**Kick-off: uncrewed hydrographic survey boat**

Survey firms, harbour authorities and reservoir operators need depth charts of water that is too shallow, foul or dangerous for a crewed launch. We will build them a battery-powered boat that carries an echo sounder along survey lines without a crew. Plan for 60 a year. It is a middle-priced product: the instruments cost far more than the boat, but buyers do compare boats.

**Use**
- Fresh and salt water, sun and rain; IP65.
- Survey speed 1.5 m/s. Seven hours between charges at 1.2 m/s.
- Payload 29 kg. Afloat in 250 mm of water, fully loaded.
- It turns on the spot at the end of a line.
- It takes the ground and rides over stones without the sounder touching.
- If a survey instrument fails or a battery runs low, it still finds its way home.
- Someone beside it can stop the drives by hand.

**Handling**
- No more than 1.9 m long and 0.9 m wide, to fit a van.
- No more than 70 kg with batteries and the usual 9 kg of instruments. Carried by hand, or lifted by one hook with the full payload.
- Batteries change with the antennas left standing.

**It must take**
- A multibeam head, 176 x 176 over its ears and 72 deep, with a free swath of 120 degrees.
- An inertial sensor, 158 square and 124 high. Refitting it may change its heading by 0.05 degrees at most.
- A computer (170 x 150 x 55) and a navigation processor (167 x 185 x 68).
- A satellite antenna on the surveyor's 5/8-11 thread, and a radio antenna with an N connector.
- The 14.8 V battery sets and chargers that customers own; 800 W in all.

**Our shop**
We make small plastic craft and light metalwork. We cannot mould metal inserts into plastic, and no piece may depend on days of skilled handwork.

---

**What a day on the water asks**

The boat comes to 63.4 kg with batteries and 9 kg of instruments. With the full 29 kg payload it is 83.4 kg, or 818 N, so the lifting gear is sized for 820 N. A stone under one skid can carry the whole loaded boat. I take 950 N there, 16 % more. Survey speed is the steady duty, and full throttle is for bursts.

**One hull with a dry middle**

Two slim hulls would track well. Within 0.9 m of beam, with 0.4 m between them for the sounder, each is 0.25 m wide. A computer fits into each, but boards, batteries and leads would then be split between two dry spaces, with two hatches to seal. One hull, 1,680 long and 790 wide, takes everything low down under one hatch.

It is rotationally moulded in HDPE with a 6 mm wall, in two cast aluminium shells that part at the gunwale. Hand-laid glass fibre needs the skilled hours that we don't have. Welded aluminium would shut out the sky from a satellite receiver under the deck. Moulding asks for draft on every recess and rounded edges throughout.

**No screw through the skin**

The hull has 54 threads, ten of them spare, and inserts can't be moulded in. Through-bolts would mean 54 seals. Instead, blind HDPE bosses are spin-welded into countersunk holes from outside, and self-tapping M6 inserts go into them. The seam is a cone and a short shank: π x 23 x 4.2 + π x 20 x 3, about 490 mm². Trays and battery cradles screw to HDPE bearers and a pad welded to the floor. Apart from the hatch, the well and the welded bosses, only nine sealed fittings and a welded drain pass through the wall.

**The sounder inside the bottom**

A head hung under a flat bottom would take every grounding. Ours sits in a flooded well, with its lowest face 8 above the hull's bottom. At 60 degrees from the vertical, a ray from the array's edge moves 24 out before it leaves the hull, and the rim is more than 60 away. So the swath is free.

The well needs a vent. Its 86 mm of water would compress trapped air by under 1 %, and the head would hang in air. A tube therefore climbs from the well to the stern deck.

Head and inertial sensor share one 12 mm aluminium plate. Two dowels 120 apart locate the sensor in a hole and a slot with 0.04 play at each. From one extreme to the other, 0.08 / 120 is 0.04 degrees.

**Two thrusters and no rudder**

One propeller with a rudder can't turn a boat on the spot. For the same thrust per area it would also grow from 76 to 107 across, and reach 31 deeper. Two thrusters 380 apart steer by their difference: 2 x 50 N x 0.19 m gives up to 19 N m.

Each has a flooded brushless motor inside its propeller hub, on two water-lubricated plastic bushes. There is no gearbox and no shaft seal. At 1.5 m/s I estimate 2,250 rpm and 0.17 N m, against 0.4 N m rated; that is 40 W a shaft. At 3,500 rpm the propeller takes 0.48 N m, above the rating and too near the 0.5 N m peak for an estimate.

Ducts, motor bases, nose cones and propellers are sintered in PA12, since 120 sets a year don't pay for injection tools. The pieces print with the axis upright, so that the bores come out round. Each thruster hangs from a milled acetal plate in a shallow tunnel, with its blade tips 60 under water. The plate's tail closes the slot in the transom, through which the propeller could draw air.

**Skids that meet the stones before the ducts do**

A bent 316 stainless guard, 2.5 thick, wraps each duct and ramps up to the hull's bottom. Two slots let water through, and the sheet beside them is bent up into four ribs 20 high. With 950 N in the middle of the ramp, which is 176 long, the middle bar sees 42 N m. Over about 460 mm³ that is 91 MPa, against some 205 MPa yield. The short flat necks at the slots' ends are weaker: in the middle one, 475 N x 16 mm over 14 mm³ is 540 MPa. They must be made wider, then load-tested. Ashore the boat rests on both skids and its forefoot, with the sounder about 40 clear.

**Antennas, hook and hands**

Two arches carry a rail over the hatch. All are 4 mm 5052 aluminium, laser-cut, bent and powder-coated, which needs no tool. A stainless loop on the rail takes the hook. At 820 N the rail sees 154 N m between the arches, about 85 MPa against 193 MPa yield. Lifting gear should bear four times its load before it breaks, so everything from the loop to the bosses in the hull has to be worked out for 3,280 N, and proof-loaded with twice the load, 1,640 N. The rail falls short: 4 x 85 is 340 MPa, and 5052-H32 breaks at 228, so it must be thicker or deeper. Four handles share the arches' foot screws, and each is sized for 250 N.

**Two packs and a way home**

With one large pack, a single fault in it would stop the drives and silence the autopilot as well. Two 14.8 V, 60 Ah packs feed separate boards, one for drives and one for instruments. The autopilot runs from either, reads both voltages, and has its own satellite receiver and radio link. A stop button on the after deck drops both drive relays while the instruments stay on. The drive board's 80 A main fuse carries 49 A at full throttle.

On the boards, each type of connection has its own connector, so no plug fits a socket of another voltage. Leads past the batteries are tied to shelves on the cradles, and those to the stern to a bar on the after tray. Every outside lead enters the boat at a sealed plug.

**A hatch that slides out astern**

The 508 x 762 lid is formed from 10 mm HDPE sheet and held by ten knobs. Steel posts stop each sponge gasket at 6 of its 10 mm. Lid and hull can differ in temperature, so the knob holes are 9 for a 6 mm stud. The farthest knob is 373 from the centre: 373 x 0.00017 x 24 K is the 1.5 of play. The lid lifts 30 and passes under the after arch with 8 to spare on each side.

**Building and service**

Bosses, drain, bearers and pad are welded first, then the deck fittings go in. Trays are wired on the bench and lowered through the 420 x 674 opening. The sonar plate bolts in from below. Thrusters follow, each held by four screws through guard and mount, plus two at the skid's toe and one plug. Hatch frame, rail, antennas and batteries come last.

**Check against the brief**

- Size: met, 1,680 x 790 of 1,900 x 900.
- Mass: 63.4 of 70 kg as drawn; to be weighed with the bars and the stronger rail.
- Payload 29 kg: lifting parts and trim to be tested.
- Water depth: to be tested. I estimate 120 of hull draught plus 74 of skid, 194 in all.
- Speed 1.5 m/s: to be tested; torque is 43 % of rated.
- Seven hours: to be tested. Instruments have 60 Ah / 7 A = 8.6 hours. I estimate 8 hours of drive at 1.3 m/s, but only 5.5 at 1.5 m/s.
- Turning on the spot: to be tested.
- Swath: 120 degrees met with the well's mouth open; to be tested with the bars that grounding calls for. Sensor heading: met, 0.04 of 0.05 degrees.
- Grounding: met on flat ground, about 40 clear. Missed on a stone narrow enough to enter the well's mouth, which can touch the sounder. Removable steel bars athwart the mouth must keep such stones out; the 8 under the sounder are too few for a bar that bears the boat, so the head must go up against its plate, which gives 16; the velocity probe, only 6 up, must be shorter too. The bars' size and spacing have to be worked out, and the soundings tested with them, since they may cost some of the swath. The guard is too weak for a stone under its ramp until its necks are widened; then it is to be load-tested.
- Way home and hand stop: provided, to be tested.
- IP65: to be tested. Salt and sun: not shown; the plastics need UV-stable grades, and aluminium under stainless screws a salt-spray test.
- Single hook: missed until the rail is strengthened, and the lift as a whole is still to be proved; whether the boat hangs level is to be tested.
- Carrying: 622 N over four handles is 156 N each, of 250; handles to be load-tested.
- Battery change: met; a pack 88.5 wide passes the 174 between rail and hatch rim.
- Antenna threads, unit sizes: met, 5/8-11, N and the brief's sizes as drawn.
- 14.8 V: voltage met; buyers must be asked whether their sets fit 88.5 x 216 x 120 and our plugs, and whether their chargers suit our packs.
- 800 W: missed at full throttle. 56 A x 14.8 V is 829 W, so the controllers must be limited.
- No moulded-in inserts: met, all 54 screw into welded bosses. 60 a year without long handwork: hours to be worked out.
- Cost: not costed.

**What I accept**

- Full throttle exceeds the motors' rated torque. This stays open until the controllers cap torque and time by the motors' heating.
- The sounder has no dowels, so its offsets must be measured again after it has been off.
- The lid's corners have no knobs and squeeze the gaskets by three tenths, not four.
- The guard's edge bars are weaker than its middle, at an estimated 1.1 kN once their necks are widened too.

The model that follows doesn't yet have the bars under the sounder or the room for them, nor the guard's wider necks, nor what the hook still needs. We won't release the boat until its lift is proved, because people will stand beside it. The bars hold it up too, since you asked for a sounder that no stone touches.

design.py (build123d, millimetres) builds the pieces and their assembly, and ends with product, the parts list, where each made piece names the folder of its shop programs. Its other words: bodies: what moves as one, the first standing still; joins: how the copies of a body hold; joints: a tree, each at 0 in the pose drawn; flexible: thin and springy; cables: drawn only; order: each copy with the way it comes from, and how far; show: about six seconds of the product at work; in_place: wound, tied or threaded where it sits; carries: the load of its use; yearly: how many are made in a year; spec: the ratings, loads, sizes and flows of such a product; drives: what moves each axis; tools: tool points with their payload; balances: it walks, flies, swims or balances. Part 1 of 3:

FILE: design.py
"""Uncrewed hydrographic survey boat, 1.68 m: a roto-moulded hull with two ducted thrusters, a sonar well and an antenna rail."""

import functools
import math
from itertools import accumulate

from build123d import *

# Heights are taken from the hull's bottom, the bow points to -y, and +x is the port side. ASHORE lifts the whole boat onto its skids.

SIDES = (1, -1)
M3_CLEAR, M4_CLEAR, M6_CLEAR, M8_CLEAR, M10_CLEAR = 3.4, 4.5, 6.6, 9, 11
WASHER_T, LOOP_WASHER_T = 1.6, 2

# ---------------------------------------------------------------- hull
WALL = 6
# The entry of every waterline: (share of the way from the stem to the widest place, share of the half beam)
ENTRY = [(0, 0), (0.005, 0.075), (0.018, 0.15), (0.064, 0.31), (0.12, 0.44), (0.183, 0.56), (0.32, 0.76), (0.453, 0.895), (0.587, 0.972), (0.77, 0.998), (1, 1)]
RUN_TAPER, QUARTER_R, TRANSOM_ROUND = 22, 75, 24
# Waterlines: (z, y of the stem, y of the widest place, y of the transom, half beam)
WATERLINES = [
    (-4, -230, 480, 778, 298), (1, -290, 480, 792, 316), (10, -365, 480, 805, 334),  # under water
    (27, -455, 475, 815, 348), (55, -550, 465, 821, 358), (95, -640, 440, 825, 366),  # under water
    (140, -712, 395, 830, 375), (185, -776, 325, 837, 387), (230, -846, 240, 846, 402), (280, -926, 150, 857, 420),
]
SHEER_STRAKE = [(180, -842, 250, 842, 397), (280, -838, 250, 838, 393)]
FLARE_Z = (-30, 260)  # bilge, side and flare are one fair surface between these heights, cut off flat at the bottom
GUNWALE_R, MOUTH_R = 12, 12
CREST_Y, CREST_Z, SHEER_R, CAMBER = -250, 253, 29000, 1.2
DECK_AXIS = Pos(0, CREST_Y, CREST_Z) * Rot(0, CAMBER, 0) * Pos(0, 0, -SHEER_R)
DECK_Z, PLINTH_Z, FOOT_Z = 270, 325, 248
FOREDECK = Pos(0, -760, 251.5) * Rot(0.7, 0, 0)
RAISED_DECK = dict(half=292, y=(-432, 760), top=DECK_Z, depth=60, draft=(25, 30, 25), corners=(195, 40), edge=10)
FORE_STEP = dict(half=175, y=(-318, -100), top=288, depth=30, draft=(30, 30, 5), corners=(50, 20), edge=14)
PLINTH = dict(half=257, y=(-125, 643), top=PLINTH_Z, depth=70, draft=(17, 42, 30), corners=(62, 62), edge=8)
SPINE = dict(place=FOREDECK, half=11, y=(60, 300), top=0, depth=13, draft=(60, 60, 60), corners=(10, 10), edge=9)
EYE_PAD = dict(place=FOREDECK, half=28, y=(-38, 38), top=1, depth=12, draft=(50, 50, 50), corners=(20, 20), edge=12)
STERN_PAD = dict(half=85, y=(700, 816), top=250, depth=30, draft=(35, 30, 30), corners=(16, 16), edge=10)
ARCH_Y, ARCH_W = (-207, 554), 136
FORE_PAD, AFT_PAD = (dict(x=367 - half, half=half, y=(y - ARCH_W / 2, y + ARCH_W / 2), top=FOOT_Z, depth=depth, draft=(12, 30, 30), corners=(16, 16), edge=11)
                     for y, half, depth in zip(ARCH_Y, (22, 41), (12, 22)))
TERRACES = [(FORE_PAD, 6), (SPINE, 10), (EYE_PAD, 8), (RAISED_DECK, 8), (STERN_PAD, 6), (AFT_PAD, 6), (FORE_STEP, 8), (PLINTH, 8)]  # each with the radius of the blend at its foot
LOW_TERRACES = (FORE_PAD, SPINE)  # so shallow that their blends are left off inside the wall
# Afloat the water stands 80 over the bottom at the stern: 40 over the tunnels' roofs and 60 over the blades' tips
WELL_Y, WELL_Z, THRUSTER_X, TUNNEL_Z, STRINGER_Z, SLOT_Z = 210, 105, 190, 40, 34, 180
WELL = dict(half=125, y=(WELL_Y - 150, WELL_Y + 150), top=WELL_Z, depth=125, draft=(2, 2, 2), corners=(22, 22), edge=8)
TUNNEL = dict(x=THRUSTER_X, half=84, y=(652, 900), top=TUNNEL_Z, depth=TUNNEL_Z + 20, draft=(2, 74, 2), corners=(16, 16), edge=10)
# The stringers' grooves run out ahead of the skids, so that weed passes under these, and bilge water between stringer and tunnel
STRINGER = dict(x=THRUSTER_X, half=27, y=(-230, 410), top=STRINGER_Z, depth=54, draft=(6, 60, 60), corners=(12, 12), edge=8)
LEAD_SLOT, SLOT_BLEND = dict(x=THRUSTER_X, half=24, y=(778, 860), top=SLOT_Z, depth=SLOT_Z - TUNNEL_Z + 12, draft=(2, 2, 2), corners=(12, 12), edge=8), 25
# The drain lies at the foot of the transom, in a niche that shields its plug
DRAIN_NICHE, DRAIN_Z = dict(half=26, y=(770, 900), top=50, depth=70, draft=(2, 2, 2), corners=(12, 12), edge=8), 23
WELL_CUT = (176, 226, 12)
# Each insert sits in a blind boss that is fused into the wall, so that no screw pierces the hull and no seal is needed
POCKET_D, POCKET_DEPTH, INSERT_D, INSERT_PITCH, INSERT_L = 8.5, 18, 10, 1.5, 14
# A boss has a flange that lies in a countersink of 90 degrees: the spindle's thrust presses this cone home, whatever size the hole has come out.
# As sold, cone and shank are WELD_MELT a side larger than their seat; that melts, and leaves a seam of 490 mm2.
WELD_BOSS_D, WELD_BOSS_L, WELD_FLANGE_D, WELD_MELT = 2 * INSERT_D, 22, 26, 0.4
FITTING_D, FITTING_PITCH, FITTING_HOLE, FITTING_THREAD = 16, 1.5, 16.5, 15
# Switches and bulkhead sockets have two flats, and stand in double-D holes, so that no hand turns them
FITTING_FLATS, HOLE_FLATS = 13.6, 13.8
SPARE_INSERTS, PLINTH_INSERT_Z = [(298, -365), (312, -320), (340, 180), (340, 400)], 302
FLAT_SEAL, FLAT_GAP = (20, 2), 1.6
EYE_SCREWS, EYE_T = [(0, 25), (0, -25), (15, 0), (-15, 0)], 2.5
AFT_PANEL_Y = 718
AFT_PANEL = dict(drive=120, instruments=60, stop=0, gnss=-268)
COAX_XY, VENT_XY, AIR_OUTLET_Y, MOTOR_SOCKET_Y = (-250, -207), (250, 801), 796, 800

# ---------------------------------------------------------------- hatch
HATCH_Y, LID_W, LID_L, LID_R, RIM = 259, 508, 762, 60, 44
FRAME_T, SPONGE_T, SPONGE_GAP, SPONGE_INSET = 10, 10, 6, 2
SPONGE_BAND, SPONGE_EAR, SPONGE_R, SPONGE_HOLE = 10.5, 34, 6, 17.5
GROOVE_DEPTH, GROOVE_GRIP = 2, 0.5  # the upper gasket's groove is so much narrower on each side
LID_SHEET, LID_T, LID_BLEND = 10, 9.5, 5  # so thick that the corners, which have no knob, still squeeze the gaskets by three tenths
FRAME_Z = PLINTH_Z + SPONGE_GAP
LID_Z = FRAME_Z + FRAME_T - GROOVE_DEPTH + SPONGE_GAP
RIM_X, RIM_Y = (LID_W - RIM) / 2, (LID_L - RIM) / 2
KNOBS = [(s * RIM_X, y) for s in SIDES for y in (-247, -58, 190)] + [(s * 102, e * RIM_Y) for s in SIDES for e in SIDES]
LID_DOME = dict(half=188, y=(-205, 250), top=45, depth=52, draft=(24, 71, 58), corners=(50, 55), edge=20)
LID_PAD = dict(half=108, y=(-20, 85), top=47, depth=12, draft=(72, 72, 72), corners=(25, 25), edge=18)
LID_RIB = dict(half=52, y=(-175, 215), top=50, depth=20, draft=(55, 65, 60), corners=(25, 25), edge=18)
KNOB_D, KNOB_H, KNOB_HEAD, KNOB_STUD = 38, 24, 10, 20
KNOB_HOLE = 9  # wide, so that the knobs find their posts through a lid that is warmer or colder than the hull
POST_HEAD, POST_D, POST_HOLE, POST_H = 18, 10, 10.5, LID_Z - PLINTH_Z
POST_MALE, POST_FEMALE = dict(d=6, pitch=1, length=13, relief=(4.5, 3)), dict(d=6, pitch=1, tap=13, drill=(5, 15.5))
PIN_HOLE, PIN_PITCH = (2.5, 3), 12  # for the pin spanner

# ---------------------------------------------------------------- arches and rail
ARCH_H, ARCH_TOP, LEAN = 274, 243, 17
SHEET, SHEET_R, CORNER_R = 4, 5, 6
EDGE_BREAK = 0.3  # on the cut edges of arches and rail, for hands, leads and the powder coat
WEB_W = ARCH_W - 2 * (SHEET + SHEET_R)
FLANGE, FLANGE_CHAMFER, FLANGE_GAP, FLANGE_END = 22, 12, 2, 38
FOOT_X, FOOT_EDGE, FOOT_PITCH = 350, 364, 102
EYE_D, LEG_EYES, TOP_EYE_X, LEAD_HOLE = 85, (70, 210), 150, 32
HANDLE_L, HANDLE_W, HANDLE_H, HANDLE_SEAT = 126, 26, 37, 10
RAIL_Y, RAIL_W, RAIL_H, SKIRT_Z = (-705, 815), 72, 34, 4
TAB_L, TAB_X, TAB_RELIEF, RELIEF_Z, BOLT_X, BOLT_PITCH = 104, 66, 4, 11, 53, 76
ARCH_Z = FOOT_Z + ARCH_H
RAIL_Z = ARCH_Z + RAIL_H
GNSS_Y, STUD_Y, SPARE_Y, LOOP_Y, ROD_Y = 360, -687, 790, 218, ARCH_Y[0]
LOOP_D, LOOP_PITCH, LOOP_W, LOOP_H, LOOP_TAIL, LOOP_THREAD = 10, 1.5, 76, 72, 21, 33
UNC_D, UNC_PITCH = 15.875, 25.4 / 11  # 5/8-11 UNC, the surveyor's thread
N_D, N_PITCH = 15.875, 25.4 / 24  # 5/8-24 UNEF, the N connector's thread
STUD_BASE, STUD_NECK, STUD_H, TOMMY = (24, 8), 20, 27, (4, 23)
STUD_MALE, STUD_FEMALE = dict(d=UNC_D, pitch=UNC_PITCH, length=20, relief=(12.5, 4)), dict(d=8, pitch=1.25, tap=13, drill=(6.8, 16))
RAIL_HOLES = [(ROD_Y, 16.5), *((y, M8_CLEAR) for y in (STUD_Y, GNSS_Y, SPARE_Y)), *((LOOP_Y + s * LOOP_W / 2, M10_CLEAR) for s in SIDES)]
ROD_D, ROD_STEM, ROD_TUBE, ROD_CAP, SOCKET_TAIL = 21, 90, 266, 17, 62
GNSS_R, GNSS_WAIST, GNSS_CONE, GNSS_BUMPER, GNSS_TOP = 45, 103, 137, 158, 187
GNSS_PLUG, GNSS_PLUG_L, GNSS_SOCKET = (-56, -22, 100), 60, 22
TIE_W, TIE_T = 4.8, 1.2

# ---------------------------------------------------------------- thrusters: their own z runs aft from the stator base, y is up
THRUSTER_Y, PAD_H, MOUNT_T = 700, 50, 8
THRUSTER_Z = TUNNEL_Z - MOUNT_T - PAD_H
PROP_D, PROP_PITCH, BLADES, HUB_R, HUB_BORE = 76, 95, 3, 20, 17.5
BLADE = [(17, 24, 3.6), (28, 32, 2.8), (39, 34, 1.8)]  # (radius, chord, thickness)
BLADE_Z, FOIL_EDGE, PROP_Z, PROP_END, FLUSH_D = 17, 1, (1, 32), 3, 5
DUCT_R, DUCT_BORE, DUCT_Z, DUCT_LIP_R, DUCT_THROAT_R = 48.5, 38.75, (-6, 46), 1.4, 12
DUCT_SECTION = [(44.5, DUCT_Z[0]), (DUCT_R, DUCT_Z[0]), (DUCT_R, 8), (46, 15), (46, DUCT_Z[1]), (43, DUCT_Z[1]), (DUCT_BORE, 35), (DUCT_BORE, 3)]
TAIL_Z, TAIL_HOLLOW = (33, 73), [(0, 0), (16.5, 0), (14, 14), (5, 28), (0, 28)]
VANE, VANE_Z, VANE_REACH = (3.2, 10), 38.5, 44.5
PAD, PAD_MIDDLE, PAD_DEPTH, PAD_Z, PAD_PITCH = (30, 39, 6), 16.5, 7.5, 20, 19
M3_INSERT_D, M3_INSERT_DEPTH, M3_HEAD, M3_SINK, PRINT_PLAY = 4, 6.5, 6.2, 6.72, 0.2
ARM_END, ARM_Z, ARM_BLOCK, ARM_SEAT, ARM_PILOT = 43.4, 1.5, (11, 8, 8), 46, (2.3, 7.5)
ARM_FOILS = [(-7.5, 18, 14, 5.2), (ARM_Z, 36.5, 10, 4.8)]  # (z, radius, chord, thickness)
BASE_Z, WEB_Z, TUBE_END, SHOULDER_R, STATOR_FLAT = -15, (-9, -6), 23, 6.5, 4.5
BOSS_Z, BOSS_D, BOSS_L, NOSE_TIP, NOSE_SEAT, NOSE_X, LEAD_IN = -13, 9, 8, -40, -21, 13.5, 0.6
SHAFT_D, BUSH_D, STATOR_BORE, STATOR_D, STATOR_Z, ROTOR_D, ROTOR_Z, ROTOR_X = 5, 7, 10, 28, (1.5, 21.5), 35, (2, 24.1, 29), 10.5
COLLAR_D, COLLAR_L, COLLAR_Z, COLLAR_BREAK, SHAFT_FLAT = 12, 6, -16.1, 0.3, 2.1
LEAD_ANGLE, LEAD_R, LEAD_WAY_D, LEAD_WAY_L, KEY_ANGLE, KEY_NOTCH = 45, 11, 7.2, 17, 135, 4
LUG_TOP, LUG_Z, LUG_L, LUG_ROOT = 53, 2, 12, 46
MOUNT_W, MOUNT_L, MOUNT_R, MOUNT_SCREWS, MOUNT_TAIL = 148, 70, 10, (128, 44), 60
MOUNT_Y = THRUSTER_Y + PAD_Z
NOTCH_W, NOTCH_Y = 10, MOTOR_SOCKET_Y - MOUNT_Y - 3
GUARD_T, GUARD_R, GUARD_W, GUARD_H, GUARD_WINDOW = 2.5, 2.5, 106, 106, (70, 40)
GUARD_Z = TUNNEL_Z - MOUNT_T - GUARD_H
SKID_KNEE, SKID_SLOPE = -48, 24
RIB_L, RIB_H, RIB_CHAMFER, KEEL_W, SLOT_EDGE = 144, 20, 12, 26, 38
TOE, TOE_Y, TOE_PITCH = (122, 24), -231, 102

# ---------------------------------------------------------------- sonar plate
PLATE_SIZE, PLATE_T, SPACER_D = (236, 286, 18), 12, 10
PLATE_SPONGE_T, PLATE_GAP = 8, 5
PLATE_Z = WELL_Z - PLATE_GAP
PLATE_SCREWS = [(s * 104, y) for s in SIDES for y in (-86, 0, 86)] + [(s * 45, e * 129) for s in SIDES for e in SIDES]
IMU_W, IMU_H, IMU_BASE, IMU_PORT_Z = 158, 124, 6, 62
IMU_SCREWS, DOWELS, DOWEL_D, DOWEL_DEPTH = [(s * 68, e * 68) for s in SIDES for e in SIDES], [(0, 60), (0, -60)], 4, 6
DOWEL_SEAT, DOWEL_SEAT_DEPTH, DOWEL_SLOT_L = DOWEL_D + 0.04, 8, 6  # the sensor's locating hole and slot
HEAD_Y, HEAD_W, HEAD_H, HEAD_EAR, HEAD_PORT = (-112, 64), 140, 72, 6, (-48, 45)
HEAD_SCREW_X, HEAD_PITCH = 80, 136
HEAD_SCREWS = [(s * HEAD_SCREW_X, (sum(HEAD_Y) + e * HEAD_PITCH) / 2) for s in SIDES for e in SIDES]
RISER, RISER_R = (24, 160, 8), 6  # the projector stays 8 and the receiving array 14 above the hull's bottom, which takes every grounding
PORT_Y, PLATE_PORTS = 97, dict(air=-55, sonar=0, probe=55)
ANODE_XY, ANODE_D, ANODE_H = (-80, 112), 24, 12
PROBE_D, PROBE_BODY, PROBE_PATH = 22, 50, 25
AIR_D, AIR_BORE, AIR_BEND, AIR_GRIP, AIR_FITTING_H, AIR_OUTLET_TAIL = 8, 6, 30, 14, 20, 30
AIR_RUN_Z = (172, 184)  # the tube climbs all the way, so that it holds no water
BLIND_TAP, BLIND_DRILL, M4_CORE, DOWEL_PILOT = 7.5, 9, 3.3, 3.8

# ---------------------------------------------------------------- trays, batteries and electronics
TRAY_T, TRAY_R, TRAY_LIP, TRAY_HALF = 3, 4, 18, 207
BEARER_Y, BEARER_W, BEARER_H, BEARER_RELIEF, STRAP_WAY = (-200, 448), 32, 15, (58, 1), (30, 3)
FLOOR_Z = STRINGER_Z + WALL + BEARER_H
TRAY_Z = FLOOR_Z + TRAY_T
FORE_TRAY_Y, FORE_TRAY_SCREWS = (-280, 44), (-50, 20)
AFT_TRAY_Y, AFT_TRAY_SCREWS, TONGUE_HALF, TONGUE_RELIEF = (380, 452, 600), (402, 436), 88, 8
FLOOR_PAD_XY, FLOOR_PAD_D, FLOOR_PAD_H = (0, AFT_TRAY_Y[2]), 40, FLOOR_Z - WALL
TIE_BAR_W, TIE_SLOT = 36, (3, 6)
TIE_BAR_Y = AFT_TRAY_Y[2] + TONGUE_RELIEF + TIE_BAR_W / 2
TIE_BAR_X, PILOT_TIES_Y = dict(port=THRUSTER_X, starboard=-THRUSTER_X, gnss=-140, switch=-100, stop=-30), (-225, -115)
PERCH_W, PERCH_L, PERCH_H = 92, 90, 100
PILOT_GNSS_Y, PILOT_GNSS, PILOT_GNSS_PITCH = -330, (54, 16), 70
CLINCH_HOLE, STANDOFF_D, STANDOFF_H = 5.4, 4.2, 10
CRADLE_W, CRADLE_L, CRADLE_H = 100, 204, 60
CRADLE_EARS, CRADLE_PITCH, STOP_L, STOP_H, STOP_PAD = (42, 266), 246, 227.5, 28, 19
SHELF_X, SHELF_W, SHELF_L, SHELF_H, SHELF_POST, SHELF_TIES = 93, 22, 300, 78, 28, (-135, 0, 135)
SHELF_Z = FLOOR_Z + SHELF_H
CUSHION, CUSHION_R, CUSHION_PITCH = (40, 196, 3), 4, 44
PACK, PACK_LEAD_Z = (88.5, 216, 120), 62
STRAP_W, STRAP_T, STRAP_PITCH = 25, 1.2, 110
EAR, EAR_T, PLUG_L = 12, 3, 12
# Bought units on the trays: their place, their size, the x of their two rows of screws, and the x of their plugs
COMPUTER = dict(at=(-97, -172), size=(170, 150, 55), screws=(-52, 52), plugs=(-65, -39, -13, 13, 39, 65), aft=True)
PROCESSOR = dict(at=(97, -162), size=(167, 185, 68), screws=(-42, 42), plugs=(-56, -28, 0, 28, 56), aft=True)
RADIO = dict(at=(0, -3), size=(64, 46, 24), screws=(0,), plugs=(-20, 0, 20), aft=False)
AUTOPILOT = dict(at=(85, -3), size=(94, 46, 18), screws=(0,), plugs=(-39, -26, -13, 0, 13, 26, 39), aft=False)
RECEIVER = dict(at=(154, -3), size=(32, 40, 14), screws=(0,), plugs=(-7,), aft=False)
WHIP_AT, WHIP_L = (10, 14), 255
CONTROLLERS = [dict(at=(s * 128, 418), size=(72, 32, 18), screws=(0,), plugs=(-24, 0, 24), aft=False) for s in SIDES]
BOARD_T, BOARD_HOLE, BOARD_R = 1.6, 3.2, 3
BOARD_Z = FLOOR_Z + STANDOFF_H
DRIVE_BOARD = dict(at=(0, 523), size=(150, 126), holes=[(s * x, y) for s in SIDES for x, y in ((69, 57), (34, 57), (69, -57))],
                   sockets=dict(inlet=dict(J1=(10, 52)), power=dict(J2=(50, -53), J3=(-50, -53)), loop=dict(J4=(-52, 40)), signal=dict(J5=(52, 40))))
INSTRUMENT_BOARD = dict(at=(-110, -3), size=(130, 70), holes=[(x, e * 29) for x in (-59, 0, 59) for e in SIDES],
                        sockets=dict(inlet=dict(J1=(-38, 26)), outlet=dict(J2=(-42, -26), J3=(-20, -26), J4=(20, -26)), signal=dict(J5=(42, -26)), loop=dict(J6=(42, 25))))
BOARDS = (DRIVE_BOARD, INSTRUMENT_BOARD)
# Connectors: the shell's sizes, the height with the plug in, and the board's holes for the pins.
# Each job has a series or a number of ways of its own, so that no plug fits a socket of another voltage; the small ones all latch.
CONNECTORS = dict(
    inlet=dict(width=28, depth=14, height=20, mated=38, pins=2, pitch=14, hole=6),  # QS8: the packs
    power=dict(width=15.6, depth=8.2, height=16, mated=25, pins=2, pitch=7.2, hole=4.5),  # XT60: the speed controllers
    outlet=dict(width=7.9, depth=8.5, height=9, mated=17, pins=2, pitch=3.96, hole=1.7),  # JST VH: the instruments' supplies
    loop=dict(width=7.5, depth=6.4, height=7.6, mated=10, pins=2, pitch=2.5, hole=0.95),  # JST XA, two ways: the deck switches
    signal=dict(width=12.5, depth=6.4, height=7.6, mated=10, pins=4, pitch=2.5, hole=0.95),  # JST XA, four ways: 5 V and battery gauges for the autopilot
)
SWITCH_BODY, SWITCH_PITCH, JACKET_D, WIRE_D, PACK_WIRE_D = 36, 1, 6, 4, 6.5
BARREL_TOP, CONTACT_D, CONTACT_DEPTH, SLEEVE, SLEEVE_PITCH, SEALED_PLUG_L, COAX_PLUG_L = 15, 11, 8, (20, 5, 24), 1, 38, 64
DRAIN_D, DRAIN_L, DRAIN_THREAD, DRAIN_HEAD, DRAIN_SEAT = 12, 14, 16, 18, 3
VOLTS, MOTOR_AMPS, AUTOPILOT_WATTS = 14.8, 24, 3.5

UP = (Align.CENTER, Align.CENTER, Align.MIN)
DOWN = (Align.CENTER, Align.CENTER, Align.MAX)
OVER = Rot(180, 0, 0)


# ================================================================ shared forms
def tan(degrees):
    return math.tan(math.radians(degrees))


def cos(degrees):
    return math.cos(math.radians(degrees))


def drill_point(d):
    """The height of a carbide drill's 140 degree point."""
    return d / 2 / tan(70)


def blind_hole(d, depth, pilot, pilot_depth):
    """A hole that is drilled, and then tapped or reamed; it goes down from z = 0."""
    return turned((0, 0), (d / 2, 0), (d / 2, -depth), (pilot / 2, -depth), (pilot / 2, -pilot_depth), (0, -pilot_depth - drill_point(pilot)))


def grid(across, along):
    """The four corners of a rectangle about the origin."""
    return [(s * across / 2, e * along / 2) for s in SIDES for e in SIDES]


def breadths(z, stem, widest, transom, half):
    """The port half of a waterline, from the stem round the quarter to the middle of the transom."""
    entry = [Vector(f * half, stem + k * (widest - stem), z) for k, f in ENTRY]
    run = [Vector(half - RUN_TAPER * k * k, widest + k * (transom - TRANSOM_ROUND - QUARTER_R - widest), z) for k in (0.3, 0.6, 0.8, 0.92, 1)]
    quarter = [run[-1] + Vector(QUARTER_R, 0).rotate(Axis.Z, a) - Vector(QUARTER_R, 0) for a in (20, 40, 60, 80)]
    across, round_off = quarter[-1].X, transom - quarter[-1].Y
    return entry + run + quarter + [Vector(across * k, transom - round_off * k * k, z) for k in (0.88, 0.7, 0.4, 0)]


def lofted(rows, inset):
    """The solid through these waterlines, or the one that lies inset inside it."""
    lines = [breadths(*row) for row in rows]
    steps = [0, *accumulate((b - a).length for a, b in zip(lines[-2], lines[-2][1:]))]

    def through(sections):
        halves = [Edge.make_spline(points, [Vector(1, 0), Vector(-1, 0)], parameters=steps, scale=False) for points in sections]
        return Solid.make_loft([Wire([half, half.mirror(Plane.YZ)]) for half in halves])

    def inside(point):
        normal = skin.normal_at(point)
        return point - Vector(normal.X * (point.X > 0), normal.Y, normal.Z) * inset

    if inset:
        skin = through(lines).faces().sort_by(Axis.X)[-1]
        lines = [[inside(point) for point in line] for line in lines]
        for end in (0, -1):
            lines[end] = [Vector(point.X, point.Y, round(lines[end][len(ENTRY)].Z)) for point in lines[end]]
    return through(lines)


def mound(inset, half, y, top, depth, draft, corners, edge, x=0, place=Location()):
    """A drafted block with round corners and a round top edge. draft: sides, front, back; corners: front, back."""
    def ring(down):
        side, front, back = (down * tan(a) - inset / cos(a) for a in draft)
        return [(x + s * (half + side), v, top - down) for s in SIDES for v in (y[0] - front, y[1] + back)]

    with BuildPart() as block:
        ConvexPolyhedron(ring(inset) + ring(depth))
        for end, radius in zip((0, -1), corners):
            upright = block.edges().filter_by(lambda e: abs((e @ 0).Z - (e @ 1).Z) > depth - inset - 1)
            fillet(upright.group_by(Axis.Y)[end], radius - inset)
        fillet(block.faces().sort_by(Axis.Z)[-1].edges(), edge - inset)
    return place * block.part


def port_half(solid):
    return solid.split(Plane.YZ)


def off_centre(edges):
    return edges.filter_by(lambda e: e.center().X > 0.01)


def strip(points, thickness, radius):
    """The section of bent sheet along a middle line."""
    with BuildSketch() as section:
        with BuildLine():
            FilletPolyline(*points, radius=radius + thickness / 2)
        trace(line_width=thickness)
    return section.sketch


def channel(left, right, height, thickness, radius):
    """The section of a channel that stands on its web, by its outside sizes."""
    a, b, web = left + thickness / 2, right - thickness / 2, thickness / 2
    return strip([(a, height), (a, web), (b, web), (b, height)], thickness, radius)


def turned(*outline):
    """The solid of an outline of (radius, z) about Z."""
    with BuildPart() as part:
        with BuildSketch(Plane.XZ):
            Polygon(*outline, align=None)
        revolve(axis=Axis.Z)
    return part.part


def hexagon(across_flats, z0, z1):
    with BuildPart() as prism:
        with BuildSketch(Plane.XY.offset(z0)):
            RegularPolygon(across_flats / 2, 6, major_radius=False)
        extrude(amount=z1 - z0)
    return prism.part


def foil(chord, thickness):
    """The section of a blade or a strut, alike ahead and astern."""
    nose, edge = chord / 2, FOIL_EDGE / 2
    with BuildSketch() as section:
        with BuildLine():
            ThreePointArc((-nose, edge), (0, thickness / 2), (nose, edge))
            Line((nose, edge), (nose, -edge))
            ThreePointArc((nose, -edge), (0, -thickness / 2), (-nose, -edge))
            Line((-nose, -edge), (-nose, edge))
        make_face()
    return section.sketch


def ogive(base, tip):
    """A thruster's nose or tail, from the hub's radius at z = base to a round point at z = tip."""
    with BuildPart() as cone:
        with BuildSketch(Plane.XZ):
            with BuildLine():
                Bezier((HUB_R, base), (HUB_R, base + 0.55 * (tip - base)), (0.25 * HUB_R, tip), (0, tip))
                Polyline((0, tip), (0, base), (HUB_R, base))
            make_face()
        revolve(axis=Axis.Z)
    return cone.part


# ================================================================ hull
def on_deck(x, y):
    """A place on the cambered side deck, square to it."""
    place = DECK_AXIS * Rot(-math.degrees((y - CREST_Y) / SHEER_R), 0, 0) * Pos(abs(x), 0, SHEER_R)
    point, normal = place.position, place.z_axis.direction
    side = math.copysign(1, x)
    return Plane((side * point.X, point.Y, point.Z), z_dir=(side * normal.X, normal.Y, normal.Z)).location


# Each insert's mouth, with z toward its screw
FOOT_INSERTS = [Pos(s * FOOT_X, y + e * FOOT_PITCH / 2, FOOT_Z) for s in SIDES for y in ARCH_Y for e in SIDES]
DECK_INSERTS = [on_deck(s * x, y) for s in SIDES for x, y in SPARE_INSERTS]
PLINTH_INSERTS = [Pos(s * (PLINTH["half"] + (PLINTH_Z - PLINTH_INSERT_Z) * tan(PLINTH["draft"][0])), HATCH_Y, PLINTH_INSERT_Z) * Rot(0, s * (90 - PLINTH["draft"][0]), 0) for s in SIDES]
RIM_INSERTS = [Pos(x, HATCH_Y + y, PLINTH_Z) for x, y in KNOBS]
WELL_INSERTS = [Pos(x, WELL_Y + y, WELL_Z) * OVER for x, y in PLATE_SCREWS]
TUNNEL_INSERTS = [Pos(s * THRUSTER_X + x, MOUNT_Y + y, TUNNEL_Z) * OVER for s in SIDES for x, y in grid(*MOUNT_SCREWS)]
TOE_INSERTS = [Pos(s * THRUSTER_X + e * TOE_PITCH / 2, MOUNT_Y + TOE_Y) * OVER for s in SIDES for e in SIDES]
BOW_EYE = FOREDECK * Pos(0, 0, EYE_PAD["top"])
EYE_INSERTS = [BOW_EYE * Pos(x, y) for x, y in EYE_SCREWS]
BLANKED_INSERTS = DECK_INSERTS + PLINTH_INSERTS
HULL_INSERTS = FOOT_INSERTS + RIM_INSERTS + WELL_INSERTS + TUNNEL_INSERTS + TOE_INSERTS + EYE_INSERTS + BLANKED_INSERTS
# Each fitting's seat on the moulded face, with z outward
PANEL = {name: Pos(x, AFT_PANEL_Y, DECK_Z) for name, x in AFT_PANEL.items()}
MOTOR_SOCKETS = [Pos(s * THRUSTER_X, MOTOR_SOCKET_Y, SLOT_Z) * OVER for s in SIDES]
COAX, VENT, AIR_OUTLET = Pos(*COAX_XY, DECK_Z), on_deck(*VENT_XY), Pos(0, AIR_OUTLET_Y, STERN_PAD["top"])
DRAIN = Pos(0, DRAIN_NICHE["y"][0] - (DRAIN_NICHE["top"] - DRAIN_Z) * tan(DRAIN_NICHE["draft"][1]), DRAIN_Z) * Rot(-90 - DRAIN_NICHE["draft"][1], 0, 0)
FITTINGS, SWITCHES = [*MOTOR_SOCKETS, PANEL["gnss"], VENT, AIR_OUTLET], [PANEL["drive"], PANEL["instruments"], PANEL["stop"]]
HULL_HOLES = [*FITTINGS, COAX, *SWITCHES]
ROUND_HOLES, KEYED_HOLES, WELD_SEATS = [VENT, AIR_OUTLET], [*MOTOR_SOCKETS, PANEL["gnss"], COAX, *SWITCHES], [*HULL_INSERTS, DRAIN]


@functools.cache
def moulding(inset):
    """The hull as the mould's cavity (inset 0), or the room inside its wall."""
    with BuildPart() as tunnel:
        add(mound(-inset, **TUNNEL))
        add(mound(-inset, **LEAD_SLOT))
        fillet(tunnel.edges(Select.NEW), SLOT_BLEND - inset)
    with BuildPart() as bottom:
        add(port_half(lofted(WATERLINES, inset).split(Plane.XY.offset(inset))))
        for recess in (tunnel.part, *(mound(-inset, **sizes) for sizes in (WELL, STRINGER, DRAIN_NICHE))):
            add(recess, mode=Mode.SUBTRACT)
            fillet(off_centre(bottom.edges(Select.NEW)), MOUTH_R - inset)
    with BuildPart() as water:
        with Locations((250, 0, FLARE_Z[0])):
            Box(600, 2000, FLARE_Z[1] - FLARE_Z[0], align=UP)
        add(bottom.part, mode=Mode.SUBTRACT)
    with BuildPart() as body:
        add(lofted(SHEER_STRAKE, inset))
        with Locations(DECK_AXIS * Rot(0, 90, 90)):
            Cylinder(SHEER_R - inset, 1000, mode=Mode.INTERSECT)
        split(bisect_by=Plane.YZ)
        fillet(off_centre(body.faces().filter_by(GeomType.CYLINDER)[0].edges()), GUNWALE_R - inset)
        extrude(body.faces().sort_by(Axis.Z)[0], amount=200)
        for terrace, blend in TERRACES:
            add(port_half(mound(inset, **terrace)))
            if not (inset and terrace in LOW_TERRACES):
                fillet(off_centre(body.edges(Select.NEW)), blend + inset)
        add(water.part, mode=Mode.SUBTRACT)
        mirror(about=Plane.YZ)
    return body.part


def rim_size(inset):
    """Width, length and corner radius of the hatch's outline, inset from the lid's edge."""
    return LID_W - 2 * inset, LID_L - 2 * inset, LID_R - inset


def double_d():
    with BuildSketch() as hole:
        Circle(FITTING_HOLE / 2)
        Rectangle(HOLE_FLATS, 2 * FITTING_HOLE, mode=Mode.INTERSECT)
    return hole.sketch


def weld_flange(above=0):
    """The cone of a spin-weld fitting as (radius, z), from above the hull's face down to the shank."""
    return (WELD_FLANGE_D / 2 + above, above), (WELD_BOSS_D / 2, (WELD_BOSS_D - WELD_FLANGE_D) / 2)


@functools.cache
def make_hull():
    through = WALL + 3
    with BuildPart() as openings:
        with BuildSketch(Plane((0, HATCH_Y, PLINTH_Z))):
            RectangleRounded(*rim_size(RIM))
        with BuildSketch(Plane((0, WELL_Y, WELL_Z))):
            RectangleRounded(*WELL_CUT)
        extrude(amount=2 * WALL, both=True)
        with BuildSketch(*KEYED_HOLES):
            add(double_d())
        extrude(amount=through, both=True)
        with Locations(*ROUND_HOLES):
            Cylinder(FITTING_HOLE / 2, 2 * through)
        with Locations(*WELD_SEATS):
            add(turned((0, 1), *weld_flange(1), (WELD_BOSS_D / 2, -through), (0, -through)), rotation=(0, 0, 90))
    with BuildPart() as hull:
        add(moulding(0), clean=False)
        add(moulding(WALL), clean=False, mode=Mode.SUBTRACT)
        add(openings.part, clean=False, mode=Mode.SUBTRACT)
    return hull.part


# ================================================================ hatch
def gasket_band(shrink):
    """A narrow band, so that the lid can squeeze it between the knobs, with an ear round each post; its edges lie shrink further in."""
    with BuildSketch() as opening:
        RectangleRounded(*rim_size(SPONGE_BAND - shrink))
        with Locations(*KNOBS):
            Rectangle(SPONGE_EAR - 2 * shrink, SPONGE_EAR - 2 * shrink, mode=Mode.SUBTRACT)
        fillet(opening.vertices(Select.LAST), SPONGE_R)
    with BuildSketch() as band:
        RectangleRounded(*rim_size(SPONGE_INSET + shrink))
        add(opening.sketch, mode=Mode.SUBTRACT)
    return band.sketch


def make_hatch_frame():
    """Its groove grips the upper gasket, which so stays put when the lid is off."""
    with BuildPart() as frame:
        with BuildSketch():
            RectangleRounded(*rim_size(0))
            RectangleRounded(*rim_size(RIM), mode=Mode.SUBTRACT)
        extrude(amount=FRAME_T)
        with BuildSketch(Plane.XY.offset(FRAME_T)):
            add(gasket_band(GROOVE_GRIP))
        extrude(amount=-GROOVE_DEPTH, mode=Mode.SUBTRACT)
        with Locations(*KNOBS):
            Hole(POST_HOLE / 2)
    return frame.part


def make_hatch_gasket():
    """Soft closed-cell EPDM sponge at its free size; its holes are snug on the posts' heads."""
    with BuildPart() as gasket:
        with BuildSketch():
            add(gasket_band(0))
            with Locations(*KNOBS):
                Circle(SPONGE_HOLE / 2, mode=Mode.SUBTRACT)
        extrude(amount=SPONGE_T / 2, both=True)
    return gasket.part


def two_ended(body, male, female):
    """A turned stud: body is its outline as (radius, z) up to the shoulder, a thread stands on that, and its foot is tapped."""
    shoulder, crest, lead_in = body[-1][1], male["d"] / 2, 0.75 * male["pitch"]
    neck, start, tip = male["relief"][0] / 2, shoulder + male["relief"][1], shoulder + male["length"]
    with BuildPart() as stud:
        add(turned((0, 0), *body, (neck, shoulder), (neck, start), (crest, start), (crest, tip - lead_in), (crest - lead_in, tip), (0, tip)))
        add(OVER * blind_hole(female["d"], female["tap"], *female["drill"]), mode=Mode.SUBTRACT)
    return stud.part


POST_BODY = [(POST_HEAD / 2, 0), (POST_HEAD / 2, SPONGE_GAP), (POST_D / 2, SPONGE_GAP), (POST_D / 2, POST_H)]


def make_hatch_post():
    """Screwed into the hull, it holds the frame under its head; the knob clamps the lid on its top. So both gaskets are squeezed by four tenths."""
    with BuildPart() as post:
        add(two_ended(POST_BODY, POST_MALE, POST_FEMALE))
        with Locations(OVER), PolarLocations(PIN_PITCH / 2, 2):
            add(turned((0, 0), (PIN_HOLE[0] / 2, 0), (PIN_HOLE[0] / 2, -PIN_HOLE[1]), (0, -PIN_HOLE[1] - 0.3 * PIN_HOLE[0])), mode=Mode.SUBTRACT)
    return post.part


def lid_form(inset, margin):
    """All that lies under the lid's top face (inset 0) or under its inner face, on a base that is margin wider than the lid."""
    with BuildPart() as form:
        with Locations((0, 0, LID_T - inset)):
            Box(LID_W + 2 * margin, LID_L + 2 * margin, 30, align=DOWN)
        for step in (LID_DOME, LID_PAD, LID_RIB):
            add(mound(inset, **step))
            fillet(form.edges(Select.NEW), LID_BLEND + inset)
    return form.part


def make_lid():
    with BuildPart() as lid:
        add(lid_form(0, 10))
        add(lid_form(LID_T, 20), mode=Mode.SUBTRACT)
        with BuildSketch():
            RectangleRounded(*rim_size(0))
            with Locations(*KNOBS):
                Circle(KNOB_HOLE / 2, mode=Mode.SUBTRACT)
        extrude(amount=LID_RIB["top"] + 1, mode=Mode.INTERSECT)
    return lid.part


def make_knob():
    neck = KNOB_H - KNOB_HEAD
    with BuildPart() as knob:
        with BuildSketch(Plane.XY.offset(neck)) as star:
            Circle(KNOB_D / 2)
            with PolarLocations(KNOB_D / 2 + 3, 7):
                Circle(6, mode=Mode.SUBTRACT)
            fillet(star.vertices(), 2.5)
        extrude(amount=KNOB_HEAD)
        add(turned((0, 0), (7.5, 0), (7.5, neck - 3), (11, neck), (0, neck)))
        Cylinder(3, KNOB_STUD, align=DOWN)
    return knob.part


# ================================================================ arches, rail and what they carry
# The port half of the arch's middle line
SHOULDER = Vector(ARCH_TOP - SHEET / 2 * tan((90 - LEAN) / 2), ARCH_H - SHEET / 2)
ANKLE = Vector(SHOULDER.X + (ARCH_H - SHEET) * tan(LEAN), SHEET / 2)
LEG_L = (ANKLE - SHOULDER).length
SETBACK = (SHEET_R + SHEET / 2) * tan((90 - LEAN) / 2)


def cut_edges(part):
    """Where the laser's cut meets either face of the sheet."""
    def square(edge):
        normals = [face.normal_at(edge @ 0.5) for face in part.faces() if edge in face.edges()]
        return abs(normals[0].dot(normals[-1])) < 0.1

    return part.edges().filter_by(lambda e: abs(e.length - SHEET) > 0.01).filter_by(square)


def arch_flanges(length):
    """Both stiffening flanges of one straight of the arch, along X from 0, hanging under a web whose middle is z = 0."""
    with BuildPart() as flanges:
        with BuildSketch(Plane.YZ * Pos(0, SHEET / 2) * Rot(0, 0, 180)):
            add(channel(-ARCH_W / 2, ARCH_W / 2, FLANGE, SHEET, SHEET_R))
        extrude(amount=length)
        chamfer(flanges.edges().filter_by(Axis.Y).group_by(Axis.Z)[0], FLANGE_CHAMFER)
        chamfer(cut_edges(flanges.part), EDGE_BREAK)
    return flanges.part


def make_arch():
    leg = Pos(SHOULDER.X, 0, SHOULDER.Y) * Rot(0, 90 - LEAN, 0)
    start = SETBACK + FLANGE_GAP
    with BuildPart() as arch:
        with BuildSketch(Plane.XZ):
            add(strip([(0, SHOULDER.Y), SHOULDER, ANKLE, (FOOT_EDGE, ANKLE.Y)], SHEET, SHEET_R))
        extrude(amount=WEB_W / 2, both=True)
        fillet(arch.edges().filter_by(Axis.Z).group_by(Axis.X)[-1], CORNER_R)
        chamfer(off_centre(cut_edges(arch.part)), EDGE_BREAK)
        with Locations(leg * Pos(start, 0)):
            add(arch_flanges(LEG_L - start - FLANGE_END))
        with Locations(*[leg * Pos(s, 0) for s in LEG_EYES]):
            Hole(EYE_D / 2, SHEET)
        with Locations(*[(FOOT_X, s * FOOT_PITCH / 2) for s in SIDES]):
            Hole(M6_CLEAR / 2, SHEET)
        mirror(about=Plane.YZ)
        with Locations((start - SHOULDER.X, 0, SHOULDER.Y)):
            add(arch_flanges(2 * (SHOULDER.X - start)))
        with BuildSketch(Plane.XY.offset(ARCH_H)):
            Circle(LEAD_HOLE / 2)
            with GridLocations(2 * TOP_EYE_X, 0, 2, 1):
                Circle(EYE_D / 2)
            with GridLocations(2 * BOLT_X, BOLT_PITCH, 2, 2):
                Circle(M6_CLEAR / 2)
        extrude(amount=-SHEET, mode=Mode.SUBTRACT)
        chamfer(arch.edges().filter_by(lambda e: e.is_closed), EDGE_BREAK)
    return arch.part


def make_rail():
    side, top, tab = (RAIL_W - SHEET) / 2, RAIL_H - SHEET / 2, SHEET / 2
    with BuildPart() as rail:
        with BuildSketch(Plane.XZ.offset(-RAIL_Y[1])):
            add(strip([(-side, SKIRT_Z), (-side, top), (side, top), (side, SKIRT_Z)], SHEET, SHEET_R))
        extrude(amount=RAIL_Y[1] - RAIL_Y[0])
        for y in ARCH_Y:
            with Locations((0, y)):
                Box(2 * TAB_X, TAB_L, RELIEF_Z, align=UP, mode=Mode.SUBTRACT)
            with BuildSketch(Plane.YZ * Pos(y, 0)), GridLocations(TAB_L + TAB_RELIEF, 0, 2, 1):
                SlotOverall(2 * RELIEF_Z, TAB_RELIEF, rotation=90)
            extrude(amount=TAB_X, both=True, mode=Mode.SUBTRACT)
            with BuildSketch(Plane.XZ.offset(-y)):
                add(strip([(-TAB_X, tab), (-side, tab), (-side, top), (side, top), (side, tab), (TAB_X, tab)], SHEET, SHEET_R))
            extrude(amount=TAB_L / 2, both=True)
            with Locations((0, y, SHEET)), GridLocations(2 * BOLT_X, BOLT_PITCH, 2, 2):
                Hole(M6_CLEAR / 2, SHEET)
        fillet(rail.edges().filter_by(Axis.Z).filter_by(lambda e: abs(e.center().X) > TAB_X - 0.1), CORNER_R)
        for y, d in RAIL_HOLES:
            with Locations((0, y, RAIL_H)):
                Hole(d / 2, SHEET)
        chamfer(cut_edges(rail.part), EDGE_BREAK)
    return rail.part


def make_handle():
    with BuildPart() as handle:
        with BuildSketch(Plane.YZ) as bridge:
            Trapezoid(HANDLE_L, HANDLE_H, 80, align=(Align.CENTER, Align.MIN))
            fillet(bridge.vertices().group_by(Axis.Y)[-1], 14)
            RectangleRounded(84, 54, 9, mode=Mode.SUBTRACT)
        extrude(amount=HANDLE_W / 2, both=True)
        fillet(handle.edges().filter_by(lambda e: abs(e.center().X) > HANDLE_W / 2 - 0.1 and e.center().Z > 0.1), 3)
        with Locations(*[(0, s * FOOT_PITCH / 2, HANDLE_H) for s in SIDES]):
            CounterBoreHole(M6_CLEAR / 2, 5.5, HANDLE_H - HANDLE_SEAT)
    return handle.part


def staple(d, width, height, tail):
    """A rod bent to a U in the plane YZ, width between its legs' axes, from tail under z = 0 to height over it."""
    spring = height - (width + d) / 2
    with BuildPart() as rod:
        with BuildLine(Plane.YZ):
            Line((-width / 2, -tail), (-width / 2, spring))
            CenterArc((0, spring), width / 2, 180, -180)
            Line((width / 2, spring), (width / 2, -tail))
        with BuildSketch(Plane((0, -width / 2, -tail))):
            Circle(d / 2)
        sweep()
    return rod.part


def make_lifting_loop():
    return staple(LOOP_D, LOOP_W, LOOP_H, LOOP_TAIL)


STUD_BODY = [(STUD_BASE[0] / 2, 0), (STUD_BASE[0] / 2, STUD_BASE[1]), (STUD_NECK / 2, STUD_BASE[1] + 2), (STUD_NECK / 2, STUD_H)]


def make_antenna_stud():
    with BuildPart() as stud:
        add(two_ended(STUD_BODY, STUD_MALE, STUD_FEMALE))
        with Locations(Plane.XZ * Pos(0, TOMMY[1])):
            Hole(TOMMY[0] / 2)
    return stud.part


def make_bow_eye():
    with BuildPart() as eye:
        with BuildSketch() as plate:
            Polygon((0, -44), (29, 0), (0, 44), (-29, 0))
            fillet(plate.vertices(), 8)
            with Locations(*EYE_SCREWS):
                Circle(M6_CLEAR / 2, mode=Mode.SUBTRACT)
        extrude(amount=EYE_T)
        add(staple(5, 27, 21, -1))
    return eye.part


def make_antenna_socket():
    """N bulkhead adapter with the lead's plug under it; z = 0 is the rail's top."""
    with BuildPart() as socket:
        add(turned((0, 15), (N_D / 2, 15), (N_D / 2, -20), (10, -20), (10, -45), (5.5, -48), (5, -SOCKET_TAIL), (0, -SOCKET_TAIL)))
        add(hexagon(21, -SHEET - 4, -SHEET))
    return socket.part


def make_antenna_ferrule():
    return turned((N_D / 2, 5), (9.5, 5), (9.5, 19), (7, 22), (7, ROD_STEM), (0, ROD_STEM), (0, 16), (N_D / 2, 16))


def make_antenna_tube():
    with BuildPart() as tube:
        Cylinder(ROD_D / 2, ROD_TUBE, align=UP)
        chamfer(tube.edges().filter_by(GeomType.CIRCLE), 1)
    return tube.part


def make_antenna_cap():
    with BuildPart() as cap:
        Cylinder(ROD_D / 2 - 1, ROD_CAP, align=UP)
        fillet(cap.edges().sort_by(Axis.Z)[-1], 4)
    return cap.part


GNSS_LATCHES = [Rot(0, 0, a) * Pos(GNSS_R - 3, 0, 78) for a in (-20, -125)]


def make_gnss_housing():
    """The battery housing of the smart antenna, with a 5/8-11 socket in its foot."""
    with BuildPart() as housing:
        add(turned((UNC_D / 2, 0), (GNSS_R - 4, 0), (GNSS_R, 4), (GNSS_R, GNSS_WAIST), (57, 108), (82, GNSS_CONE), (0, GNSS_CONE), (0, GNSS_SOCKET), (UNC_D / 2, GNSS_SOCKET)))
        with BuildSketch(*[Plane.YZ.rotated((0, 0, a)).offset(GNSS_R - 4) for a in (-72, 108)]):
            with Locations((0, 70)):
                RectangleRounded(26, 54, 4)
            with Locations((0, 26)):
                RectangleRounded(36, 14, 4)
        extrude(amount=5, mode=Mode.SUBTRACT)
        with Locations(*GNSS_LATCHES):
            Box(6, 14, 38, align=(Align.MIN, Align.CENTER, Align.CENTER), mode=Mode.SUBTRACT)
        with Locations(GNSS_PLUG):
            Cylinder(8.5, 22, align=UP)
    return housing.part


def make_gnss_latch():
    with BuildPart() as latch:
        Box(5, 13.6, 37.6, align=(Align.MIN, Align.CENTER, Align.CENTER))
        chamfer(latch.faces().sort_by(Axis.X)[-1].edges(), 1)
    return latch.part


def make_gnss_bumper():
    with BuildPart() as bumper:
        add(turned((70, GNSS_CONE), (86, GNSS_CONE), (95, GNSS_CONE + 12), (93, GNSS_BUMPER), (70, GNSS_BUMPER)))
        fillet(bumper.edges().filter_by(GeomType.CIRCLE).sort_by(SortBy.RADIUS)[-1], 6)
    return bumper.part


def make_gnss_radome():
    with BuildPart() as radome:
        add(turned((0, GNSS_BUMPER), (86, GNSS_BUMPER), (83, GNSS_TOP - 3), (40, GNSS_TOP), (0, GNSS_TOP)))
        fillet(radome.edges().filter_by(GeomType.CIRCLE).sort_by(SortBy.RADIUS)[-2], 9)
    return radome.part


def make_gnss_plug():
    return turned((0, 0), (6, 0), (6, -14), (8, -16), (8, -48), (4, -GNSS_PLUG_L), (0, -GNSS_PLUG_L))


def make_cable_tie():
    """Through an eye of the arch and round its flange, it holds the GNSS lead under the flange's edge; z = 0 is the arch's top."""
    eye, flange, under = EYE_D / 2 - 0.2, ARCH_W / 2 + 1, -FLANGE - JACKET_D
    with BuildSketch() as inside:
        Polygon((eye, 0), (eye, -SHEET - 2), (flange - JACKET_D - 1, under), (flange, under), (flange, 0), align=None)
        fillet(inside.vertices().group_by(Axis.Y)[0], JACKET_D / 2)
        fillet(inside.vertices().group_by(Axis.Y)[-1].sort_by(Axis.X)[-1], SHEET + SHEET_R)
    with BuildPart() as tie:
        with BuildSketch(Plane.YZ):
            offset(inside.sketch, TIE_T)
            add(inside.sketch, mode=Mode.SUBTRACT)
        extrude(amount=TIE_W / 2, both=True)
    return tie.part


# ================================================================ thruster
ARMS = [Rot(0, 0, a) * Rot(0, 90, 0) for a in (0, 90, 180, 270)]  # z runs out along each arm, and x forward
PAD_HOLES = [Pos(x, PAD_H, PAD_Z + z) * Rot(-90, 0, 0) for x, z in grid(PAD_PITCH, PAD_PITCH)]
LEAD_WAY = Vector(1, 0).rotate(Axis.Z, LEAD_ANGLE)
LUG = Rot(0, 0, LEAD_ANGLE - 90) * Pos(0, LUG_TOP, LUG_Z) * Rot(-90, 0, 0)

def make_duct():
    with BuildPart() as duct:
        with BuildSketch(Plane.XZ) as ring:
            Polygon(*DUCT_SECTION, align=None)
            fillet(ring.vertices().group_by(Axis.X)[0], DUCT_THROAT_R)
            fillet(ring.vertices().group_by(Axis.Y)[0] + ring.vertices().group_by(Axis.Y)[-1], DUCT_LIP_R)
        revolve(axis=Axis.Z)
        with BuildSketch(Plane.XZ.offset(-PAD_H)):
            with Locations((0, PAD_MIDDLE)):
                RectangleRounded(*PAD)
        extrude(amount=PAD_DEPTH)
        # The tail cone hangs on four vanes, and its hollow clears the propeller's screws
        add(ogive(*TAIL_Z))
        for angle in (45, 135):
            with BuildSketch(Plane.YZ.rotated((0, 0, angle))):
                with Locations((0, VANE_Z)):
                    Ellipse(VANE[0] / 2, VANE[1] / 2)
            extrude(amount=VANE_REACH, both=True)
        with Locations((0, 0, TAIL_Z[0])):
            add(turned(*TAIL_HOLLOW), mode=Mode.SUBTRACT)
        # The lead is tied down on a lug at the lip
        with Locations(LUG):
            Box(JACKET_D, LUG_L, LUG_TOP - LUG_ROOT, align=DOWN)
            with Locations((0, 0, -TRAY_T)):
                Box(JACKET_D, TIE_SLOT[1], LUG_TOP - TRAY_T - DUCT_R, align=DOWN, mode=Mode.SUBTRACT)
        # The arms slide into their recesses from the front
        length, width, depth = ARM_BLOCK
        with Locations(*ARMS):
            with Locations((-ARM_Z - length / 2, 0, ARM_END + PRINT_PLAY)):
                Box(2 * length, width + 2 * PRINT_PLAY, depth, align=(Align.MIN, Align.CENTER, Align.MAX), mode=Mode.SUBTRACT)
            with Locations((0, 0, PAD_H)):
                CounterBoreHole(M3_CLEAR / 2, M3_HEAD / 2, PAD_H - ARM_SEAT, depth)
        with Locations(*PAD_HOLES):
            Cylinder(M3_INSERT_D / 2, M3_INSERT_DEPTH, align=DOWN, mode=Mode.SUBTRACT)
    return duct.part


def make_stator_base():
    tube, glue_line = STATOR_BORE / 2, PRINT_PLAY / 2
    with BuildPart() as block:
        Box(*ARM_BLOCK, align=DOWN)
        chamfer(block.faces().sort_by(Axis.X)[0].edges().sort_by(Axis.Z)[1:], LEAD_IN)
    with BuildPart() as base:
        for arm in ARMS:
            for z, radius, chord, thickness in ARM_FOILS:
                with BuildSketch(Plane(arm * Pos(-z, 0, radius))):
                    add(foil(chord, thickness))
            loft()
        with Locations(*ARMS), Locations((-ARM_Z, 0, ARM_END)):
            add(block.part)
        # The hub with its web and the bearing tube, which has a shoulder and a flat for the stator
        add(turned((BUSH_D / 2, WEB_Z[0]), (HUB_BORE, WEB_Z[0]), (HUB_BORE, BASE_Z), (HUB_R, BASE_Z), (HUB_R, 0), (HUB_BORE, 0), (HUB_BORE, WEB_Z[1]),
                   (SHOULDER_R, WEB_Z[1]), (SHOULDER_R, STATOR_Z[0]), (tube - glue_line, STATOR_Z[0]), (tube - glue_line, TUBE_END), (BUSH_D / 2, TUBE_END)))
        with Locations((STATOR_FLAT - glue_line, 0, STATOR_Z[0])):
            Box(tube - STATOR_FLAT, STATOR_BORE, TUBE_END, align=(Align.MIN, Align.CENTER, Align.MIN), mode=Mode.SUBTRACT)
        with Locations(*[(s * NOSE_X, 0, BOSS_Z) for s in SIDES]):
            Cylinder(BOSS_D / 2, BOSS_L, align=UP)
            Cylinder(M3_INSERT_D / 2, M3_INSERT_DEPTH, align=UP, mode=Mode.SUBTRACT)
        with Locations(*ARMS), Locations((0, 0, ARM_END)):
            Cylinder(ARM_PILOT[0] / 2, ARM_PILOT[1], align=DOWN, mode=Mode.SUBTRACT)
        # A slit through hub and web, into which the lead slips sideways with its plug on; and a notch for the key that tightens the collar
        with BuildSketch(Plane.XY.offset(BASE_Z)):
            SlotCenterPoint(LEAD_WAY * HUB_R, LEAD_WAY * LEAD_R, LEAD_WAY_D)
        extrude(amount=-BASE_Z, mode=Mode.SUBTRACT)
        with Locations(Rot(0, 0, KEY_ANGLE) * Pos((HUB_BORE + HUB_R) / 2, 0, BASE_Z)):
            Box(KEY_NOTCH, KEY_NOTCH, KEY_NOTCH, align=UP, mode=Mode.SUBTRACT)
    return base.part


def make_nose_cone():
    spigot = HUB_BORE - PRINT_PLAY
    with BuildPart() as nose:
        add(ogive(BASE_Z, NOSE_TIP))
        add(turned((0, BASE_Z), (spigot, BASE_Z), (spigot, BOSS_Z - LEAD_IN), (spigot - LEAD_IN, BOSS_Z), (0, BOSS_Z)))
        with Locations((0, 0, BOSS_Z)):
            Cylinder(COLLAR_D / 2 + 2, COLLAR_L + 2, align=DOWN, mode=Mode.SUBTRACT)
        with Locations(*[Pos(s * NOSE_X, 0, NOSE_TIP) * OVER for s in SIDES]):
            CounterBoreHole(M3_CLEAR / 2, M3_HEAD / 2, NOSE_SEAT - NOSE_TIP)
        with BuildSketch(Plane.YZ.rotated((0, 0, LEAD_ANGLE))):
            with Locations((0, BOSS_Z)):
                SlotOverall(2 * LEAD_WAY_L, LEAD_WAY_D, rotation=90)
        extrude(amount=HUB_R, mode=Mode.SUBTRACT)
    return nose.part


def make_propeller():
    """Right-handed. Its cup slides over the rotor."""
    with BuildPart() as blade:
        for radius, chord, thickness in BLADE:
            with BuildSketch(Plane.YZ.offset(radius)):
                with Locations((0, BLADE_Z)):
                    add(foil(chord, thickness), rotation=math.degrees(math.atan(PROP_PITCH / (2 * math.pi * radius))))
        loft()
        Cylinder(PROP_D / 2, PROP_Z[1], align=UP, rotation=(0, 0, 180), mode=Mode.INTERSECT)
    with BuildPart() as propeller:
        with Locations((0, 0, PROP_Z[0])):
            Cylinder(HUB_R, PROP_Z[1] - PROP_Z[0], align=UP, rotation=(0, 0, 180))
        with PolarLocations(0, BLADES):
            add(blade.part)
        bore = ROTOR_D / 2 + PRINT_PLAY
        add(turned((0, PROP_Z[0]), (bore + LEAD_IN, PROP_Z[0]), (bore, PROP_Z[0] + LEAD_IN), (bore, ROTOR_Z[2]), (0, ROTOR_Z[2])), mode=Mode.SUBTRACT)
        with Locations((0, 0, PROP_Z[1])):
            with PolarLocations(ROTOR_X, 2):
                Hole(M3_CLEAR / 2, PROP_END)
            with PolarLocations(ROTOR_X, 2, 90):
                Hole(FLUSH_D / 2, PROP_END)
    return propeller.part


def make_left_propeller():
    with BuildPart() as propeller:
        add(make_propeller())
        mirror(about=Plane.XZ, mode=Mode.REPLACE)
    return propeller.part


def make_stator():
    """Twelve wound teeth, potted in epoxy."""
    with BuildPart() as stator:
        with BuildSketch(Plane.XY.offset(STATOR_Z[0])):
            Circle(STATOR_D / 2 - 1.5)
            with BuildSketch(mode=Mode.SUBTRACT):
                Circle(STATOR_BORE / 2)
                with Locations((STATOR_BORE / 2, 0)):
                    Rectangle(STATOR_BORE - 2 * STATOR_FLAT, STATOR_BORE, mode=Mode.SUBTRACT)
        extrude(amount=STATOR_Z[1] - STATOR_Z[0])
        with BuildSketch(Plane.XY.offset(STATOR_Z[0] + 2)):
            Circle(STATOR_D / 2)
            Circle(STATOR_D / 2 - 2, mode=Mode.SUBTRACT)
            with PolarLocations(STATOR_D / 2, 12):
                Rectangle(5, 1.4, mode=Mode.SUBTRACT)
        extrude(amount=STATOR_Z[1] - STATOR_Z[0] - 4)
    return stator.part


def make_rotor():
    """The bell with its fourteen magnets and the shaft, which has a flat for the collar's screw."""
    mouth, floor, end = ROTOR_Z
    shaft, tip, iron = SHAFT_D / 2 - 0.02, COLLAR_Z - 1, ROTOR_D / 2 - 1.3
    with BuildPart() as rotor:
        add(turned((0, tip), (shaft - 0.4, tip), (shaft, tip + 0.4), (shaft, floor), (iron, floor), (iron, mouth), (ROTOR_D / 2, mouth), (ROTOR_D / 2, end), (0, end)))
        with BuildSketch(Plane.XY.offset(STATOR_Z[0] + 2)):
            Circle(iron)
            Circle(STATOR_D / 2 + 0.5, mode=Mode.SUBTRACT)
            with PolarLocations(iron, 14):
                Rectangle(5, 1.6, mode=Mode.SUBTRACT)
        extrude(amount=STATOR_Z[1] - STATOR_Z[0] - 4)
        with Locations((0, 0, end)):
            with PolarLocations(ROTOR_X, 2):
                Hole(1.5, end - floor)
            with PolarLocations(ROTOR_X, 2, 90):
                Hole(FLUSH_D / 2, end - floor)
        with Locations(Rot(0, 0, KEY_ANGLE) * Pos(SHAFT_FLAT, 0, COLLAR_Z + COLLAR_L / 2)):
            Box(2, SHAFT_D, 4, align=(Align.MIN, Align.CENTER, Align.CENTER), mode=Mode.SUBTRACT)
    return rotor.part


def make_bush():
    """Flanged plastic bush 5 x 7 x 5, 0.08 tight in its reamed seat. Its flange stands on z = 0, shut in by the rotor or the collar."""
    seat, bore = BUSH_D / 2 + 0.04, SHAFT_D / 2 + 0.04
    return turned((bore, 1), (5.5, 1), (5.5, 0), (seat, 0), (seat, -3.6), (seat - 0.3, -4), (bore, -4))


def make_collar():
    with BuildPart() as collar:
        Cylinder(COLLAR_D / 2, COLLAR_L, align=UP)
        Hole(SHAFT_D / 2)
        chamfer(collar.edges().filter_by(GeomType.CIRCLE), COLLAR_BREAK)
        with BuildSketch(Plane.YZ):
            with Locations((0, COLLAR_L / 2)):
                Circle(1.5)
        extrude(amount=COLLAR_D / 2, mode=Mode.SUBTRACT)
    return collar.part
